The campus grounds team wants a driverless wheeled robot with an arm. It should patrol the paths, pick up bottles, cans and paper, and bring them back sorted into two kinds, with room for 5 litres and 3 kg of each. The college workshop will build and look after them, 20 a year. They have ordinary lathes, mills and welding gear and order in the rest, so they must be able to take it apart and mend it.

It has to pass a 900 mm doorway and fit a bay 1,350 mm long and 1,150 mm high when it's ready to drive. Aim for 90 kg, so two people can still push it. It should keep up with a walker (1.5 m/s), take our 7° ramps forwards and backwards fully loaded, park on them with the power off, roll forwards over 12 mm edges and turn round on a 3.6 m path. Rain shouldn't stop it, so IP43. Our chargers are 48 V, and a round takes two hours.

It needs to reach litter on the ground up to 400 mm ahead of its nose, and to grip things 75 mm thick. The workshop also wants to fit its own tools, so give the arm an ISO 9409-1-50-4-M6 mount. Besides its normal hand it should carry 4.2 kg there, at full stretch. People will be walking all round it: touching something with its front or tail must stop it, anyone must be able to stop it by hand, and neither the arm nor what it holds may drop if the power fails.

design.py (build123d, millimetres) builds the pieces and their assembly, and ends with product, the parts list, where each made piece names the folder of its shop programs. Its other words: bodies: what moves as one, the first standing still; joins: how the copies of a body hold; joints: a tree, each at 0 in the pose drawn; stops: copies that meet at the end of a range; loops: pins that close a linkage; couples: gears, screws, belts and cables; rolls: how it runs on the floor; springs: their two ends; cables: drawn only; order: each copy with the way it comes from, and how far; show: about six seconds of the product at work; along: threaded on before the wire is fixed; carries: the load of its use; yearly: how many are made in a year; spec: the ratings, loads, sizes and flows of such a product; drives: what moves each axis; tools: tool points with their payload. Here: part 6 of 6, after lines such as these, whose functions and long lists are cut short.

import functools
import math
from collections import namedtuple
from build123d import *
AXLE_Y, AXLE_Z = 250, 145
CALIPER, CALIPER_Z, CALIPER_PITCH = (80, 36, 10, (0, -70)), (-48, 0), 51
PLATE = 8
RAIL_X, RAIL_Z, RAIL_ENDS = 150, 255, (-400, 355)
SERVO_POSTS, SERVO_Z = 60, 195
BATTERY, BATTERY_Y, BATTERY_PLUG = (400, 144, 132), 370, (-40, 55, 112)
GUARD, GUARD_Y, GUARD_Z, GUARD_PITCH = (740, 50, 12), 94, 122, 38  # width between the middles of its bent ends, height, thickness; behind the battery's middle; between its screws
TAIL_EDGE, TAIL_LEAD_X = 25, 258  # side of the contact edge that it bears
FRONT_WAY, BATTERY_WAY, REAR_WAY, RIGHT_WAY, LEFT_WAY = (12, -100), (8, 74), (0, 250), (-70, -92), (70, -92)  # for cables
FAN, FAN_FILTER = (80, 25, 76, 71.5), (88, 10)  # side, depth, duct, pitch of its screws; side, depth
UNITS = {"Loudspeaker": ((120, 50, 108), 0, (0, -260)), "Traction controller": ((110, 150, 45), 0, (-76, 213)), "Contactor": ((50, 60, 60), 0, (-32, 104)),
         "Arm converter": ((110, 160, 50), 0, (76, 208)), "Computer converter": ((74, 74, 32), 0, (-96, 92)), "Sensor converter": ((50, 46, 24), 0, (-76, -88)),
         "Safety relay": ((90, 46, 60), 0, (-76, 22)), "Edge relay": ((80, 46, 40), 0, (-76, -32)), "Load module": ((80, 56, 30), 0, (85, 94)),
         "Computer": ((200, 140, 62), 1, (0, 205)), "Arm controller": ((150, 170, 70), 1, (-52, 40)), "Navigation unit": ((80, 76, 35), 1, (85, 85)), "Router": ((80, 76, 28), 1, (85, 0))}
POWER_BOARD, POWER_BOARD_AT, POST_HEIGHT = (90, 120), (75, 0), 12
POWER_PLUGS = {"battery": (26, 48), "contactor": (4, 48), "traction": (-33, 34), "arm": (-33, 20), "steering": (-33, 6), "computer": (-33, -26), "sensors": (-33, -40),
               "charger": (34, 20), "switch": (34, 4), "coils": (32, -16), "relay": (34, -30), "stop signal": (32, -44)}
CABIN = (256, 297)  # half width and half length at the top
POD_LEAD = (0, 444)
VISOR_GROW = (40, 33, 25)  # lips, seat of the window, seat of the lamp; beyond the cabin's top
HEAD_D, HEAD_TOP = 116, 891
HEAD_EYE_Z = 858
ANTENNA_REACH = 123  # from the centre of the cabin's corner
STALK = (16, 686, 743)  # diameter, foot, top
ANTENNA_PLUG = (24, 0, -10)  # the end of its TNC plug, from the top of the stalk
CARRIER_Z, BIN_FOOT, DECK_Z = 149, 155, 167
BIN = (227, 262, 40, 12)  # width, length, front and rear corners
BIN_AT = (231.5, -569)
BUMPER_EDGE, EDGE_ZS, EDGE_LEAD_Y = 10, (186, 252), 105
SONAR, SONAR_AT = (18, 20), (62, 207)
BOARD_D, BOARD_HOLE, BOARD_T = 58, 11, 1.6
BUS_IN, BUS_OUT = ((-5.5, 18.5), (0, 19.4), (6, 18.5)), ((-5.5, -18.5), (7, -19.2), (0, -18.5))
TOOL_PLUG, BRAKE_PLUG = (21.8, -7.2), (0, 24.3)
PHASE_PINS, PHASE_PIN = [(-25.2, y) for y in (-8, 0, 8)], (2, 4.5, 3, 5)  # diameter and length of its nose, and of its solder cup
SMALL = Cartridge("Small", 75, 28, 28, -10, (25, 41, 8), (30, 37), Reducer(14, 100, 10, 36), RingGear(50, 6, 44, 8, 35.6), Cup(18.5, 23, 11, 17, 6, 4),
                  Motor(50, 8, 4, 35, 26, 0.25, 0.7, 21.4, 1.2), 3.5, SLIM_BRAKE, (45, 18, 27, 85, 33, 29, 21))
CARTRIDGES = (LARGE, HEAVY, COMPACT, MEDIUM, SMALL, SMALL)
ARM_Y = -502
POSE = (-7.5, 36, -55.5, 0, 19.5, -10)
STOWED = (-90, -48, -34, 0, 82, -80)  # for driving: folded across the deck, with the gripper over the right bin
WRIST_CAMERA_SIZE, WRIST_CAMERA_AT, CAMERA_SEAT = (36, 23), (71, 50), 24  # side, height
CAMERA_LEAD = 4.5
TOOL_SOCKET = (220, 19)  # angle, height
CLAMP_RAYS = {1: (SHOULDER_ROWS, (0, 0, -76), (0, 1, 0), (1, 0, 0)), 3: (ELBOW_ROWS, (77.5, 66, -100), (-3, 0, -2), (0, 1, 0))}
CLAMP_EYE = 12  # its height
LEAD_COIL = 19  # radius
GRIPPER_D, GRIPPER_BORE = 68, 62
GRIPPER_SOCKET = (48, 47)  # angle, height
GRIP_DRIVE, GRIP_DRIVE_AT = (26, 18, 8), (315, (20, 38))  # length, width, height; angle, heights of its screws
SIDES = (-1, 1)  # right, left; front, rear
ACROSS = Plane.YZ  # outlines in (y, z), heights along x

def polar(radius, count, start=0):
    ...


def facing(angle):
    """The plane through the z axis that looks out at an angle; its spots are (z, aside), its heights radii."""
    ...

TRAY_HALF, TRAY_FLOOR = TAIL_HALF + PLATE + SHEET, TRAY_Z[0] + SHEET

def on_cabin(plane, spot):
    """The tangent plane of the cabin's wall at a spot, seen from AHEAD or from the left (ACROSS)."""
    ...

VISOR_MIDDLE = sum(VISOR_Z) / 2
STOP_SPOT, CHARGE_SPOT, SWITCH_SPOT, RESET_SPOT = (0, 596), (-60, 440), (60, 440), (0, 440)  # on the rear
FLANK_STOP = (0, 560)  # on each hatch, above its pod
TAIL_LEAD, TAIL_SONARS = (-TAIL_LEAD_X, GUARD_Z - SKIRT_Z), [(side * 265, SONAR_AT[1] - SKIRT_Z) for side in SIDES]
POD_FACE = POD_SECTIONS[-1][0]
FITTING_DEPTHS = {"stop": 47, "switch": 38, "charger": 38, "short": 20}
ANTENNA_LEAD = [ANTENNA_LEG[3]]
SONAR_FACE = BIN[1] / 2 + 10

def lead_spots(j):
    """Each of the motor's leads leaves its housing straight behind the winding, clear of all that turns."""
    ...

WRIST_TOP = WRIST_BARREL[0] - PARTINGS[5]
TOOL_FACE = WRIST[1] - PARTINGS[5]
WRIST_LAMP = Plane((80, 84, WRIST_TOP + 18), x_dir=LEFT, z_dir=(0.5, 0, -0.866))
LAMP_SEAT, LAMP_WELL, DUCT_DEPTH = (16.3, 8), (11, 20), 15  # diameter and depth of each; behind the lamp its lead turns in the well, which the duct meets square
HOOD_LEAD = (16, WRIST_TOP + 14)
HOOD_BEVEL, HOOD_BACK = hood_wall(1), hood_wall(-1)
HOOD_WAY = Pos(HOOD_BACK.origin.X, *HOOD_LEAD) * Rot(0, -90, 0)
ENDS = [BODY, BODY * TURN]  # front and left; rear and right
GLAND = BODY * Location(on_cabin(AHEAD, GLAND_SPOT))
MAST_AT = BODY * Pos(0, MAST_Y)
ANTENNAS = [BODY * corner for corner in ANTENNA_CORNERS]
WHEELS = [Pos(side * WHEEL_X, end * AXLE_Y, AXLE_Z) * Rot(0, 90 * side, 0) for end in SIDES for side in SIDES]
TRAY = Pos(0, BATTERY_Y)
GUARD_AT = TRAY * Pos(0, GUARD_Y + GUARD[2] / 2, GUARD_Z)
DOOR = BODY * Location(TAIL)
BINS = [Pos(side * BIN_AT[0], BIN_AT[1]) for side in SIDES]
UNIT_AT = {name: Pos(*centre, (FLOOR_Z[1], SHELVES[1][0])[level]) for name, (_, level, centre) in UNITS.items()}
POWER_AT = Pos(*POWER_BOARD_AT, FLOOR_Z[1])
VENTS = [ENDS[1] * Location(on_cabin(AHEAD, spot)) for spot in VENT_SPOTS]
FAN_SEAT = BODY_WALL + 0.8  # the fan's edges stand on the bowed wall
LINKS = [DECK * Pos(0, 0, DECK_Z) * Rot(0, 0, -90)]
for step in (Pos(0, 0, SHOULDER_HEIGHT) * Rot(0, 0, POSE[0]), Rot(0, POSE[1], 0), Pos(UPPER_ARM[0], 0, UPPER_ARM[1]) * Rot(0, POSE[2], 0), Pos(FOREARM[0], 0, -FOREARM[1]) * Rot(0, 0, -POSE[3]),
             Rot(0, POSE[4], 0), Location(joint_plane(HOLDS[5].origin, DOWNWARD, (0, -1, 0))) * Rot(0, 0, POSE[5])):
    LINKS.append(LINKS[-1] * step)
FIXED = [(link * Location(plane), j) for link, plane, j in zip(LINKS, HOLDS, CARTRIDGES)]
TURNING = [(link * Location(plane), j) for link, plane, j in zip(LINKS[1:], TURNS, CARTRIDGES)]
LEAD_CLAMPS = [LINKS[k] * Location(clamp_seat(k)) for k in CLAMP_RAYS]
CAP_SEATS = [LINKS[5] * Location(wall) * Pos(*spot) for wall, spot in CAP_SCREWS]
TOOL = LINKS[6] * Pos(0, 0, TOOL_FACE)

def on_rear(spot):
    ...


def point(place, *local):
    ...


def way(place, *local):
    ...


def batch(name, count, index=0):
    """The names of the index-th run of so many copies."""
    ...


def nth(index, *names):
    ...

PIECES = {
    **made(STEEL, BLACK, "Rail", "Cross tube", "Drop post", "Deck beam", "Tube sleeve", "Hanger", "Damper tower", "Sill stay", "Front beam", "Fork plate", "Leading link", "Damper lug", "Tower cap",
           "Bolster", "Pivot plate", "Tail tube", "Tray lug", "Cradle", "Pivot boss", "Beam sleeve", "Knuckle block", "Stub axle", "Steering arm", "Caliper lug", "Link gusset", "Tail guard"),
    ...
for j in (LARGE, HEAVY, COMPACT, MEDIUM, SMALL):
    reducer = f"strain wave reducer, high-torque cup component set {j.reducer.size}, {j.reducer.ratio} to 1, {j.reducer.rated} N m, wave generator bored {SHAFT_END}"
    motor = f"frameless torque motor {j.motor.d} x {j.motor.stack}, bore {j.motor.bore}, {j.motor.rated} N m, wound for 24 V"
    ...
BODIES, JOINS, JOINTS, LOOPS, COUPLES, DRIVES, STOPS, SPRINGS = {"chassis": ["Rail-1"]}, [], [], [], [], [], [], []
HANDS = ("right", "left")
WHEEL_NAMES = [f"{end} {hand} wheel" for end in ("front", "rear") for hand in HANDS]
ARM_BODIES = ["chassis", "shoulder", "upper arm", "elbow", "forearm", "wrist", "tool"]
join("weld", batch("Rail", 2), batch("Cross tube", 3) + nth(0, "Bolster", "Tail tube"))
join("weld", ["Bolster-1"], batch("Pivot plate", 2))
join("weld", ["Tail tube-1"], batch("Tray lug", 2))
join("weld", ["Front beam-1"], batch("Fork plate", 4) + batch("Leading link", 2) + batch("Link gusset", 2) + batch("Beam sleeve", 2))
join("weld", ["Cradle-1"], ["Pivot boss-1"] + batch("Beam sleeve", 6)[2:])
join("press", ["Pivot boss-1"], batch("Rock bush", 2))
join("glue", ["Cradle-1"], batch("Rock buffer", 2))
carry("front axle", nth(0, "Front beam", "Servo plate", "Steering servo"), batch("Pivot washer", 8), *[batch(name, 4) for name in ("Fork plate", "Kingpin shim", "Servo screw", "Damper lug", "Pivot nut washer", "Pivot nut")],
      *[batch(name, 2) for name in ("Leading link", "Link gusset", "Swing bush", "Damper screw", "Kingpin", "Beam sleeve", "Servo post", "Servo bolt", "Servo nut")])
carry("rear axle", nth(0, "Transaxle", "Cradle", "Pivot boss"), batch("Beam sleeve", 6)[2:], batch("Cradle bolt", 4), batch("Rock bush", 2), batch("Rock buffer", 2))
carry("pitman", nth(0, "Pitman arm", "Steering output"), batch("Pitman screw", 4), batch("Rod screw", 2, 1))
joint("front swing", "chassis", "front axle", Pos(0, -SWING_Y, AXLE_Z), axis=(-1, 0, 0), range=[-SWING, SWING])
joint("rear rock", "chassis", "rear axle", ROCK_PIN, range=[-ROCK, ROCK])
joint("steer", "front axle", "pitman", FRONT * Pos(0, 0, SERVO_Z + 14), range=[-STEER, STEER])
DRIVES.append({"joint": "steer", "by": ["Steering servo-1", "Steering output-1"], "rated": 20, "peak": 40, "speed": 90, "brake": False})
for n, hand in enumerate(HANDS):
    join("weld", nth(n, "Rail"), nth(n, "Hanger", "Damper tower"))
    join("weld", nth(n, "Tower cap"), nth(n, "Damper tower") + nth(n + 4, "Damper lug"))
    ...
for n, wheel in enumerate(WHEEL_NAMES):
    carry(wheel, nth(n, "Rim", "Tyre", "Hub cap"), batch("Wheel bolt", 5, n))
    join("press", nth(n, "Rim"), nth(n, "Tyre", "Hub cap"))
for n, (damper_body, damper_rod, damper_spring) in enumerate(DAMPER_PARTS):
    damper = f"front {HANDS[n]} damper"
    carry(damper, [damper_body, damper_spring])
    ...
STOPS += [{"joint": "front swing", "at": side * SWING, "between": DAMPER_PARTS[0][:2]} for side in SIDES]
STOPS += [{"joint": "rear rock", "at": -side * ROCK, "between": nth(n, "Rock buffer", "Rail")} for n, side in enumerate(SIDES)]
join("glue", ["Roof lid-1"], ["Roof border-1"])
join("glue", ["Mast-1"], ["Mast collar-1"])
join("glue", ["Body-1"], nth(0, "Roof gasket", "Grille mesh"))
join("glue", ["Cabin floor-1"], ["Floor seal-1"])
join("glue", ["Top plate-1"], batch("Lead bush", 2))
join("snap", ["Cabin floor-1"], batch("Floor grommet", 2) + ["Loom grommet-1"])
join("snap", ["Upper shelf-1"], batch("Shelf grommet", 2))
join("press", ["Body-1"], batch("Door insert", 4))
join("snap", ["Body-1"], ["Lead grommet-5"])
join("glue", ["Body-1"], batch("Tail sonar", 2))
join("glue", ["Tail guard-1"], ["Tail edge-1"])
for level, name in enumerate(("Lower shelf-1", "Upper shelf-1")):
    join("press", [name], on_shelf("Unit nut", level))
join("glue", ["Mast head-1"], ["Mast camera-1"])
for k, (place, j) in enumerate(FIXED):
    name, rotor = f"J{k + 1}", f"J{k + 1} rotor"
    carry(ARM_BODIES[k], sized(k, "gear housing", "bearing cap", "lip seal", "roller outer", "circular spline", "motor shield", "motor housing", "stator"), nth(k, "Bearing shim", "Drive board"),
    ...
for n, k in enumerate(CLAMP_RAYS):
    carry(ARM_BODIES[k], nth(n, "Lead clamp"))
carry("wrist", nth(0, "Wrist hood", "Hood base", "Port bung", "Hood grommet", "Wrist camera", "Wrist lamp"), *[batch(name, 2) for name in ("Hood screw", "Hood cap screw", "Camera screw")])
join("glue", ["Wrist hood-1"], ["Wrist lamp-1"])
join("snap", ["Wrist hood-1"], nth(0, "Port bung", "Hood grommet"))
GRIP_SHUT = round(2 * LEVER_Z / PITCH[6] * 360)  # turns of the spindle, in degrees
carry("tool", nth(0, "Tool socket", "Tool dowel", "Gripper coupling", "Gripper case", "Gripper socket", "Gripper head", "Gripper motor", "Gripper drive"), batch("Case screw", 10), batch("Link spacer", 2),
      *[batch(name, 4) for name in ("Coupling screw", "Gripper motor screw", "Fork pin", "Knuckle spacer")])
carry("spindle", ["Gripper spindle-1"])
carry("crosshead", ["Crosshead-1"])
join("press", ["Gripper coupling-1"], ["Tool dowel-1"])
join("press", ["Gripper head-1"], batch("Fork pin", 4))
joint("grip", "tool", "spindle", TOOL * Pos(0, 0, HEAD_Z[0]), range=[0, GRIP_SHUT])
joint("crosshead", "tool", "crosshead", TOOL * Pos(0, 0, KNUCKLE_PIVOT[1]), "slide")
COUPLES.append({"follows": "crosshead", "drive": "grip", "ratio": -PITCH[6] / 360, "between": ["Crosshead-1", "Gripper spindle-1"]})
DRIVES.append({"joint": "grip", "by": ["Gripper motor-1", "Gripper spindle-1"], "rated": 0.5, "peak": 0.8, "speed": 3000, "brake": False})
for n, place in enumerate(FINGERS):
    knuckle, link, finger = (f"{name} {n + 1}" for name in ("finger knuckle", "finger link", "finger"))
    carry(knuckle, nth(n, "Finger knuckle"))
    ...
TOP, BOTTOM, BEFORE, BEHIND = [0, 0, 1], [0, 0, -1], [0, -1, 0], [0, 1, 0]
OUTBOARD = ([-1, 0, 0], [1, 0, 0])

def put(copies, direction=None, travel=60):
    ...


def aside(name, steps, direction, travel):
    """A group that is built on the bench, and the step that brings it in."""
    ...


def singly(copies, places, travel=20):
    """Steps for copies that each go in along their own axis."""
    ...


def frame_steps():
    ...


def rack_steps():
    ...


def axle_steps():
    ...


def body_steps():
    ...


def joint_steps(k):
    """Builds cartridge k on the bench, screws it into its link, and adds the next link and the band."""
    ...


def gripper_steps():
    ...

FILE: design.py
def front_steps():
    base = [put(["Hood base-1"]), put(["Wrist camera-1"], way(LINKS[5], 0, 0, -1)), put(batch("Camera screw", 2), way(LINKS[5]))]
    hood = [put(["Wrist hood-1"]), *singly(nth(0, "Wrist lamp", "Port bung", "Hood grommet"), [LINKS[5] * at for at in (Location(WRIST_LAMP), Location(HOOD_BEVEL), HOOD_WAY)])]
    steps = [put(["Bin carrier-1"], TOP), put(["Deck lip-1"], BOTTOM), put(batch("Lip screw", 2), BOTTOM),
             put(["Arm socket-1"], BOTTOM), put(["Arm socket nut-1"], TOP), put(["Deck plate-1"], TOP), put(batch("Deck bolt", 4), BOTTOM),
             put(["Arm base-1"], TOP), put(batch("Arm foot screw", 6), TOP), put(["Deck cover-1"], TOP, 160), put(batch("Cover screw", 4), BOTTOM), *[step for k in range(6) for step in joint_steps(k)],
             *aside("wrist camera", base, way(LINKS[5]), 30), put(batch("Hood screw", 2), way(LINKS[5])), *aside("wrist hood", hood, way(LINKS[5]), 40), *singly(batch("Hood cap screw", 2), CAP_SEATS),
             *singly(batch("Lead clamp", 2), LEAD_CLAMPS, 8), *gripper_steps()]
    for n, hand in enumerate(HANDS):
        steps += aside(f"{hand} bin", [put(nth(n, "Bin housing")), put(batch("Bumper edge", 2, n), BEFORE, 260), put([f"{hand.title()} bumper-1"], BEFORE, 260), put(nth(n, "Sonar"), BEFORE)], TOP, 60)
        steps += [put(batch("Bin screw", 4, n), TOP, 220), put(nth(n, "Bin liner"), TOP, 200)]
    return steps


def wheel_steps():
    steps = []
    for n, name in enumerate(WHEEL_NAMES):
        out = OUTBOARD[n % 2]
        steps += aside(name, [put(nth(n, "Rim")), put(nth(n, "Tyre"), out, 100), put(nth(n, "Hub cap"), out)], out, 140) + [put(batch("Wheel bolt", 5, n), out)]
    return steps


def battery_steps():
    return [put(["Battery-1"], BEHIND, 180), put(batch("Battery screw", 4), BEHIND), put(["Battery door-1"], way(DOOR)), put(batch("Door screw", 4), way(DOOR)),
            *aside("tail guard", [put(["Tail guard-1"]), put(["Tail edge-1"], BEHIND)], BEHIND, 60), put(batch("Guard screw", 4), BEHIND)]


# ---------------------------------------------------------------- Cables

# They are tied to frame and rack every 100, and beside each plug; the ties are left out
CABLES = []
BEND = 3.3  # radius, in diameters
LOWER_LOOM, UPPER_LOOM, FLOOR_LOOM, DECK_LOOM, BIN_LOOM, TAIL_LOOM = 462, 606, 326, 132, 165, 292  # heights at which the cables run
NOSE_DROP = -345


def via(*spots, place=Pos(), body="chassis"):
    return [(body, (place * Pos(*spot)).position) for spot in spots]


def cable(d, stations, finish="black rubber"):
    """A cable that runs straight from station to station, and round each of them in an arc."""
    legs = [b - a for (_, a), (_, b) in zip(stations, stations[1:])]
    cuts = [0, *(BEND * d * math.tan(math.radians(a.get_angle(b) / 2)) for a, b in zip(legs, legs[1:])), 0]
    through = []
    for k, leg in enumerate(legs):
        fit, along = min(1, (leg.length - 0.4) / (cuts[k] + cuts[k + 1] + 1e-6)), leg.normalized()
        for (body, corner), cut in ((stations[k], cuts[k]), (stations[k + 1], -cuts[k + 1])):
            through.append([body, [round(v, 3) for v in corner + along * cut * fit], [round(v, 5) for v in along]])
    CABLES.append({"d": d, "finish": finish, "through": through})


def wound(start, end, radius, turns, phase):
    """The stations of a coil between two others, eight to a turn; each half of it stays with its end."""
    (first, a), (last, b), count = start, end, round(8 * turns)
    about = Plane(a, x_dir=(b - a).cross(Vector(1, 0, 0)), z_dir=b - a)
    spots = [about.from_local_coords((*polar(radius / math.cos(math.pi / 8), 1, phase + 45 * k)[0], (b - a).length * k / count)) for k in range(count + 1)]
    return [(first if 2 * k < count else last, spot) for k, spot in enumerate(spots)]


def plug(name, x=0):
    """From a plug of a unit, or of the power board, up to its shelf's loom."""
    if name in POWER_PLUGS:
        x, y, z = point(POWER_AT, *POWER_PLUGS[name], POST_HEIGHT + BOARD_T + 1)
    else:
        x, y, z = point(UNIT_AT[name], x, 0, UNITS[name][0][2] + 8)
    return via((x, y, z), (x, y, LOWER_LOOM if z < LOWER_LOOM else UPPER_LOOM))


def riser(hole, x, y):
    """From the lower loom up through a hole of the upper shelf."""
    return via(*[(hole[0] + x, hole[1] + y, z) for z in (LOWER_LOOM, UPPER_LOOM)])


def through_floor(x, y, start):
    return via(*[(FRONT_WAY[0] + x, FRONT_WAY[1] + y, z) for z in (start, LOWER_LOOM)])


def from_deck(x, y):
    """From under the deck, through the body's notch and the cabin's floor, to the lower loom."""
    return via(*[(FRONT_WAY[0] + x, NOSE_DROP, z) for z in (DECK_LOOM, FLOOR_LOOM)]) + through_floor(x, y, FLOOR_LOOM)


def from_bin(n, y, x):
    """From under a liner, through the bin's drain, round the nose of the deck's beam and back along its inner side."""
    z = CARRIER_Z - 3
    return via((0, y, BIN_LOOM), (0, y, z), place=BINS[n]) + via((SIDES[n] * x, BIN_AT[1] + y, z), (SIDES[n] * x, ARM_Y + 20, z))


def from_tail(side, x, y):
    """From a rear fender, over the battery and through the cabin's floor, to the lower loom."""
    return via((side * 228, 410, RAIL_Z), (side * 222, 385, TAIL_LOOM), *[(REAR_WAY[0] + x, REAR_WAY[1] + y, z) for z in (TAIL_LOOM, LOWER_LOOM)])


def wire_up(d, start, end, finish="black rubber"):
    cable(d, start + end[::-1], finish)


POWER, DATA, GREY = "orange rubber", "blue rubber", "#9aa0aa plastic"
battery_lead = via((*BATTERY_PLUG[:2], TRAY_FLOOR + BATTERY_PLUG[2]), (*BATTERY_PLUG[:2], 286), (BATTERY_PLUG[0], -40, 318), place=TRAY)
wire_up(8, battery_lead + via((*BATTERY_WAY, 318), (*BATTERY_WAY, LOWER_LOOM)), plug("battery"), POWER)
for d, source, *unit in ((8, "contactor", "Contactor", -8), (4, "coils", "Contactor", 12), (6, "traction", "Traction controller", 40), (6, "arm", "Arm converter", 30),
                         (4, "computer", "Computer converter", 26), (4, "sensors", "Sensor converter", -12), (4, "relay", "Safety relay", 36)):
    wire_up(d, plug(source), plug(*unit), POWER)
for d, source, rise, unit, finish in (
        (6, ("Arm converter", -45), (RIGHT_WAY, 8, 20), ("Arm controller", -20), POWER), (3, ("Safety relay", -36), (RIGHT_WAY, 22, 12), ("Arm controller", 10), DATA),
        (3, ("stop signal",), (LEFT_WAY, 22, 4), ("Computer", 90), DATA), (3, ("Safety relay", -12), (LEFT_WAY, -8, 20), ("Computer", 28), DATA), (3, ("Load module", -33), (LEFT_WAY, 2, -24), ("Computer", 12), DATA),
        (4, ("Computer converter", -24), (RIGHT_WAY, -14, -18), ("Computer", -88), POWER), (3, ("Computer converter", -8), (LEFT_WAY, -20, -8), ("Router", -30), POWER),
        (3, ("Computer converter", 8), (LEFT_WAY, -10, -18), ("Navigation unit", -20), POWER), (3, ("Sensor converter", 12), (LEFT_WAY, 14, -18), ("Computer", 78), POWER),
        (4, ("Traction controller", -40), (RIGHT_WAY, -18, 12), ("Computer", -76), DATA), (3, ("Load module", -19), (LEFT_WAY, -20, 8), ("Loudspeaker", 30), POWER)):
    wire_up(d, plug(*source) + riser(*rise), plug(*unit), finish)
for source, unit in ((("Computer", 54), ("Router", -18)), (("Computer", 66), ("Navigation unit", -6)), (("Router", -6), ("Arm controller", 50)), (("Computer", -40), ("Loudspeaker", -40))):
    wire_up(4, plug(*source), plug(*unit), DATA)
for source, unit, finish in ((("Computer converter", 17), ("Load module", -26), POWER), (("Safety relay", -24), ("Traction controller", 30), DATA), (("Safety relay", 0), ("Contactor", 2), DATA),
                             (("Edge relay", -30), ("Safety relay", -30), DATA)):
    wire_up(3, plug(*source), plug(*unit), finish)
for vent, side in zip(VENTS, SIDES[::-1]):
    fan_lead = via((0, 0, -FAN_SEAT - FAN[1]), (0, 0, -60), place=vent)
    wire_up(2.5, fan_lead + riser(LEFT_WAY, 5 + 2 * side, 24)[::-1], plug("Load module", 9 + 3 * side), POWER)
# Axles: each lead hangs in a bow, for the swing
wire_up(9, plug("Traction controller") + via((*REAR_WAY, LOWER_LOOM), (*REAR_WAY, 300)), via((-50, AXLE_Y - 85, AXLE_Z + 65), (-50, AXLE_Y - 85, 280), body="rear axle"), POWER)
for n, side in enumerate(SIDES):
    caliper = via(*[(0, CALIPER[3][1] - 14, CALIPER_Z[0] - z) for z in (0, 40)], place=WHEELS[n], body=f"{HANDS[n]} knuckle") + via((side * 150, -320, 200), body="front axle")
    wire_up(4, caliper + via((side * 66, -300, 295), (side * 66, -170, 295)) + through_floor(8.5 * side, 6, 316), plug("Traction controller", 20 * side), POWER)
for x, start, finish in ((7, plug("steering"), POWER), (-7, plug("Computer", 42) + riser(LEFT_WAY, 0, -4)[::-1], DATA)):
    wire_up(4, start + through_floor(x, -9, 305)[::-1], via((x, -AXLE_Y, SERVO_Z + PLATE + 70), (x, -AXLE_Y, 305), body="front axle"), finish)
# Mast, antennas, lamps, panel fittings and sonars
wire_up(6, via((8, 6, HEAD_TOP), (8, 6, UPPER_LOOM), place=MAST_AT), plug("Router", 8))
wire_up(4, plug("Load module", -12) + riser(LEFT_WAY, 10, 10), via((-8, 6, HEAD_TOP), (-8, 6, UPPER_LOOM), place=MAST_AT), POWER)
wire_up(3.5, via((0, 25 - HEAD_D / 2, HEAD_EYE_Z), (0, -6, HEAD_EYE_Z), (0, -6, UPPER_LOOM), place=MAST_AT), plug("Computer", -4))
for n, (side, end) in enumerate(zip(SIDES, ENDS[::-1])):
    socket, low = ANTENNA_REACH + ANTENNA_PLUG[0], STALK[1] + 10
    wire_up(2.5, via((socket, 0, STALK[2] + ANTENNA_PLUG[2]), (socket, 0, low), (ANTENNA_REACH, 14 * side, low), (*ANTENNA_LEAD[0], low), (*ANTENNA_LEAD[0], UPPER_LOOM), place=ANTENNAS[n]),
            plug("Navigation unit", 20 + 8 * side))
    wire_up(3, via((0, -CABIN[1] - VISOR_GROW[2], VISOR_MIDDLE), (0, -285, VISOR_MIDDLE), (16, -285, LOWER_LOOM + 18), (16, -225, LOWER_LOOM + 18), place=end), plug("Load module", -3 - 3 * side))
    wire_up(3, via((POD_FACE - 6, 0, 405), (320, 0, 405), (320, *POD_LEAD), (200, *POD_LEAD), (160, 0, LOWER_LOOM - 10), (110, 0, LOWER_LOOM - 10), place=end), plug("Load module", 26 + 5 * side))
    flank_stop = via(*[(0, 0, -depth) for depth in (FITTING_DEPTHS["stop"], 62)], place=end * Location(on_cabin(ACROSS, FLANK_STOP)))
    wire_up(4, flank_stop + via(*[(x, 14, LOWER_LOOM - 10) for x in (200, 110)], place=end), plug("Safety relay", 24 - 6 * side), POWER)
    sonar = via((side * SONAR_AT[0], SONAR[1] - SONAR_FACE, SONAR_AT[1]), (side * SONAR_AT[0], -109, SONAR_AT[1]), (side * SONAR_AT[0], -109, BIN_LOOM), place=BINS[n])
    wire_up(2.5, sonar + from_bin(n, -2, 30) + from_deck(13.5 * side, -1) + riser(RIGHT_WAY, 12 + 5 * side, -16), plug("Computer", -58 + 6 * side))
    # A bin's two edges lie in series: the lead joins the lower one inboard, and a link joins both outboard
    edge_end = lambda flank, z: via(*[(flank * (BIN[0] / 2 - inset), EDGE_LEAD_Y, z) for inset in (BUMPER_EDGE, 2 * BUMPER_EDGE)], place=BINS[n])
    wire_up(2.5, *[edge_end(side, z) for z in EDGE_ZS])
    wire_up(2.5, edge_end(-side, EDGE_ZS[0]) + edge_end(-side, BIN_LOOM)[1:] + from_bin(n, 3, 35) + from_deck(10.5 * side, -5), plug("Edge relay", 20 + 8 * side))
    tail_sonar = via(*[(*TAIL_SONARS[1 - n], z) for z in (2 - SONAR[1], -34)], place=DOOR)
    wire_up(2.5, tail_sonar + from_tail(side, 7.5 * side, 0) + riser(RIGHT_WAY, 3 * side, -25), plug("Computer", -32 + 3 * side))
tail_edge = via(*[(TAIL_LEAD_X, side * (GUARD[2] / 2 + beyond), 0) for side, beyond in ((1, 0), (-1, 45))], place=GUARD_AT)
wire_up(3, tail_edge + via((232, 419, 170)) + from_tail(1, 0, 7.5), plug("Edge relay"))
wire_up(5, via((0, 0, -FITTING_DEPTHS["stop"]), (0, 0, -66), place=on_rear(STOP_SPOT)) + riser(RIGHT_WAY, -22, -4)[::-1], plug("Safety relay", 24), POWER)
for d, spot, name, to in ((3, RESET_SPOT, "switch", ("Safety relay", 12)), (4, SWITCH_SPOT, "switch", ("switch",)), (6, CHARGE_SPOT, "charger", ("charger",))):
    x, y, _ = point(on_rear(spot), 0, 0, -66)
    wire_up(d, via((0, 0, -FITTING_DEPTHS[name]), (0, 0, -66), place=on_rear(spot)) + via((x, y - 40, LOWER_LOOM)), plug(*to), POWER)
wire_up(8, via((0, ARM_Y + 12, DECK_LOOM), (0, ARM_Y + 60, DECK_LOOM)) + from_deck(0, 8) + riser(RIGHT_WAY, 0, 0), plug("Arm controller", -50), POWER)

# The arm's bus is three loose PTFE wires from board to board, which twist in each joint's tube: 1.5 mm2, and 1 mm2 in the wrist.
# A loop in each link lets them be drawn out of its neck, and plugged in before the cartridge goes home. Their way through each link:
BUS_WAYS = [[(0, -26, -55)], [(0, 108, 62), (0, 74, 106), (0, 10, 112), (4, -2, 165), (48, -38, 238)], [(30, 92, -38), (77, 82, -88), (77, 42, -77)],
            [(0, -46, 113), (0, -68, 70), (0, -81, 40)], [(34, 33, 8), (51, 26, 20)]]
SERVICE_LOOP = 17  # radius


def service_loop(k, lift, toward):
    """A turn and a quarter ahead of joint k's flange, which ends heading for a station."""
    place = TURNING[k][0]
    ahead = (place.inverse() * Pos(toward[1])).position
    end = math.degrees(math.atan2(ahead.Y, ahead.X)) - 90
    return via((0, 0, 14 + lift), *[(*polar(SERVICE_LOOP, 1, end - 45 * n)[0], 22 + lift - 0.8 * n) for n in range(10, -1, -1)], place=place, body=ARM_BODIES[k + 1])


for aside_by, (x, y), (u, v), finish in zip((-2, 0, 2), BUS_IN, BUS_OUT, ("red rubber", DATA, "black rubber")):
    on_board = lambda k, *spots: via(*[(p, q, CARTRIDGES[k].board_z - BOARD_T - z) for p, q, z in spots], place=FIXED[k][0], body=ARM_BODIES[k])
    bus_in = lambda k: on_board(k, (x, 30, 1.2), (x, y, 1.2))
    socket, low, high = via(*[(aside_by, 0, CARRIER_Z + FITTING_DEPTHS["short"] - DECK_Z + z) for z in (0, 12 + aside_by, 22 + aside_by)], place=LINKS[0])
    cable(2, [socket, low, *wound(low, high, SERVICE_LOOP, 1.25, 120), *on_board(0, (x, 37, 16), (x, 37, 1.2), (x, y, 1.2))], finish)
    for k, j in enumerate(CARTRIDGES):
        d = 1.6 if j is SMALL else 2
        over, tool = 3.5 + 3 * d, TOOL_PLUG[0] - 0.4 * aside_by
        if not aside_by:  # the plugs of data line and tool open along the barrel's wall
            start = [(u, v, 1.2), (u + 12, v, 1.2), (u + 10, v + 12, 6.5)]
        elif k == 5:
            start = [(tool, TOOL_PLUG[1], 1.2), (tool, TOOL_PLUG[1] - 10, 1.2), (tool - 11, TOOL_PLUG[1] - 8, 6.5)]
        else:
            start = [(u, v, 1.2), (u, v, over)]
        stations = on_board(k, *start, (aside_by, 0, over)) + via((aside_by, 0, 0), place=FIXED[k][0], body=ARM_BODIES[k])
        if k < 5:
            onward = via(*[(p + aside_by, q, r) for p, q, r in BUS_WAYS[k]], place=LINKS[k + 1], body=ARM_BODIES[k + 1])
            stations += service_loop(k, aside_by, onward[0]) + onward + bus_in(k + 1)
        else:
            stations += via((0, aside_by, -SMALL.d / 2), (0, aside_by, -5), place=LINKS[6] * Location(facing(TOOL_SOCKET[0])) * Pos(TOOL_SOCKET[1], 0, SMALL.d / 2), body="tool")
        cable(d, stations, finish)
for k, (place, j) in enumerate(FIXED):
    cup = j.plug_z + PHASE_PIN[3]
    ease = (j.back_z - cup) / 4
    for hole, pin in zip(lead_spots(j), PHASE_PINS):  # PTFE wires of 1.5 mm2, and 0.5 mm2 in the wrist
        cable(j.motor.wire, via((*hole, j.wall_z + 0.5), (*hole, j.back_z - ease + 1), (*pin, cup + ease + 0.4), (*pin, cup), place=place, body=ARM_BODIES[k]), POWER)
    cable(1.4, via((0, 17.5, j.back_z - j.brake.length), (*BRAKE_PLUG, j.board_z + 1), place=place, body=ARM_BODIES[k]))
in_gripper = lambda *spots: via(*[(*polar(r, 1, angle)[0], z) for r, angle, z in spots], place=TOOL, body="tool")
cable(2, in_gripper((GRIPPER_D / 2 - 5, *GRIPPER_SOCKET), (22, *GRIPPER_SOCKET), (25, 5, 42), (26, GRIP_DRIVE_AT[0] + 20, 36)))
cable(2, in_gripper((26, GRIP_DRIVE_AT[0] - 20, 30), (26, GRIP_DRIVE_AT[0] - 45, 30), (19, GRIP_DRIVE_AT[0] - 65, 30)))
lamp_lead = [tuple(WRIST_LAMP.from_local_coords((x, 0, -depth))) for x, depth in ((0, LAMP_SEAT[1]), (-2.5, DUCT_DEPTH - 2), (-8, DUCT_DEPTH + 1))]
cable(2, via(*lamp_lead, *[(x, y, WRIST_TOP + z) for x, y, z in ((71, 54, 37.5), (72, 21, 37.5), (72, 21, 19), (72, 32, 19))], place=LINKS[5], body="wrist"))
gripper_lead = [(46, *TOOL_SOCKET), (66, *TOOL_SOCKET), (62, 175, 42), (58, 130, 62), (64, 85, 78), *[(r, GRIPPER_SOCKET[0], TOOL_FACE + GRIPPER_SOCKET[1]) for r in (60, 43)]]
cable(4, via(*[(*polar(r, 1, angle)[0], z) for r, angle, z in gripper_lead], place=LINKS[6], body="tool"))
# The lead of the wrist's camera and lamp hangs outside the arm. From hood to elbow it loops in a spiral wrap
shoulder_clamp, elbow_clamp = (via((24, 0, CLAMP_EYE), (-16, 0, CLAMP_EYE), place=at, body=ARM_BODIES[k]) for at, k in zip(LEAD_CLAMPS, CLAMP_RAYS))
elbow_eye = via((0, 0, CLAMP_EYE), place=LEAD_CLAMPS[1], body="elbow")
cable(CAMERA_LEAD, via((66, WRIST_CAMERA_AT[1] - WRIST_CAMERA_SIZE[0] / 2, HOOD_LEAD[1]), (66, *HOOD_LEAD), (42, *HOOD_LEAD), place=LINKS[5], body="wrist"), GREY)
cable(9, via((44, *HOOD_LEAD), (-40, *HOOD_LEAD), place=LINKS[5], body="wrist") + via((-20, 40, 106), (-20, 94, 165), place=LINKS[4], body="forearm") + elbow_clamp[:1] + elbow_eye, GREY)
# It slides in both eyes, and two retractile coils pay out 250 each: one for J2 to J5, the other for J1
upper_coil = wound(*via((0, 24, -127), place=LINKS[3], body="elbow"), *via((146, 36, 160), place=LINKS[2], body="upper arm"), LEAD_COIL, 5, 0)

lower_coil = wound(*via((-52, 52, -64), place=LINKS[1], body="shoulder"), *via((0, 0, 70), place=GLAND), LEAD_COIL, 6, 270)
coiled_lead = elbow_eye + elbow_clamp[1:] + upper_coil + via((124, 40, 62), place=LINKS[2], body="upper arm") + shoulder_clamp + lower_coil + via((0, 0, 38), (0, 0, -90), place=GLAND)
wire_up(CAMERA_LEAD, coiled_lead + via((*point(GLAND, 0, 0, -90)[:2], UPPER_LOOM)), plug("Computer", -24), GREY)


def posed(*angles):
    """The arm's joints for a set of axis angles."""
    return {f"J{k + 1}": angle - POSE[k] for k, angle in enumerate(angles)}


product = {
    "name": "Litter-picking patrol robot",
    "yearly": 20,
    "pieces": PIECES,
    "bodies": BODIES,
    "joins": JOINS,
    "joints": JOINTS,
    "loops": LOOPS,
    "couples": COUPLES,
    "stops": STOPS,
    "springs": SPRINGS,
    "drives": DRIVES,
    "tools": [{"on": "Tool flange-1", "at": point(TOOL), "payload_kg": 4.2}],  # 5 kg at the flange, less the gripper that is drawn
    # With full bins it tips at 0.64 g with the arm stowed, 0.51 g with litter at full reach, 0.36 g (20 degrees) with the whole payload there; the rear tyres then bear 420, 325 and 240 N.
    # The calipers give 0.25 g, and the transaxle's brake fades as the rear unloads, so no stop lifts it. With the arm out, astern, or near what its sensors see, it drives at 0.3 m/s at most.
    # At a grip of 0.6, stowed and with full bins, it climbs 20 degrees, backs up 9, and takes an edge of 17 from rest
    "rolls": {"along": BEFORE, "wheels": [[name, f"Tyre-{n + 1}"] for n, name in enumerate(WHEEL_NAMES)]},
    # Rails
    #   48 V, 40 A   battery -> power board; from there the charging socket (10 A) and the main switch (5 A)
    #   48 V, 30 A   power board -> contactor -> traction controller (15 A), arm converter (15 A), steering servo (5 A)
    #   24 V, 20 A   arm converter -> arm controller (20 A) -> arm socket -> red and black bus wires -> six drive boards; J6's fused outlet (2 A) -> tool socket -> gripper
    #     the controller plans all moves within the arm's 400 W, which is 17 A; J2's phases take 16 A at rated torque and 24 A at peak, the others 11 and 20 A at most, by contacts of 24 A
    #   12 V, 12 A   computer converter -> computer, router, navigation unit, load module; its fused outputs -> lidar, four lamps, loudspeaker, two fans
    #    5 V, 5 A    sensor converter -> the computer's ports -> cameras, wrist lamp, four sonars
    # Drives and sensors; every lead but the arm's bus has several cores
    #   J1 to J6: motor on its drive board's bridge (motor lead), brake on its switch (brake lead), each encoder ring read by its own chip on the board
    #     the board keeps the count of whole turns in FRAM; its brake stops a joint within half a turn, so the count holds through a loss of power
    #   gripper: motor and encoder on the drive in its case, on the lead from the tool socket
    #   rear wheels: motor, encoder and brake on the traction controller, by one hybrid lead; CAN from the computer
    #   steering: drive and encoder in the servo; supply from the power board, CAN from the computer
    #   lidar: Ethernet to the router; antennas: coaxial leads to the navigation unit; cameras and sonars: leads to the computer
    #   stop buttons: all three in series, by two channels to the safety relay. Its instant contacts break the common return of both front brakes, which runs in the traction controller's
    #     stop lead, so that these close at once; they also have arm and traction controllers ramp down, and tell the computer; 1 s later its delayed
    #     contacts drop the contactor's coils, and all brakes close. The contactor pulls in again, after a pre-charge, only on the reset button, with the computer's enable
    #     and the contactor's mirror contacts made
    #   contact edges: one loop for each bin and one for the tail, to the edge relay. Its two contacts lie in series with the stop buttons', and it is fed by the same lead
    "cables": CABLES,
    "order": frame_steps() + axle_steps() + rack_steps() + body_steps() + front_steps() + wheel_steps() + battery_steps(),
    "carries": [{"on": nth(n, "Bin liner"), "newtons": 30} for n in (0, 1)],
    "show": [{"move": {"grip": 0.3 * GRIP_SHUT}, "seconds": 0.7},
             {"move": posed(-7, -12, -66, 0, 78, -10), "seconds": 1.2},
             {"move": posed(-74, -48, -34, 0, 82, -80), "seconds": 1.2},
             {"move": {"grip": 0}, "seconds": 0.6},
             {"move": posed(*STOWED), "seconds": 0.3},
             {"move": {"roll": 250, "steer": 18}, "seconds": 0.7},
             {"move": {"roll": 500, "steer": 0}, "seconds": 0.7},
             {"move": posed(10, 10, -55, 35, 45, -10), "seconds": 1.3},
             {"move": posed(*POSE), "seconds": 0.7}],
    "spec": {"grams": 90000, "volts": 48, "ip": 43},
}
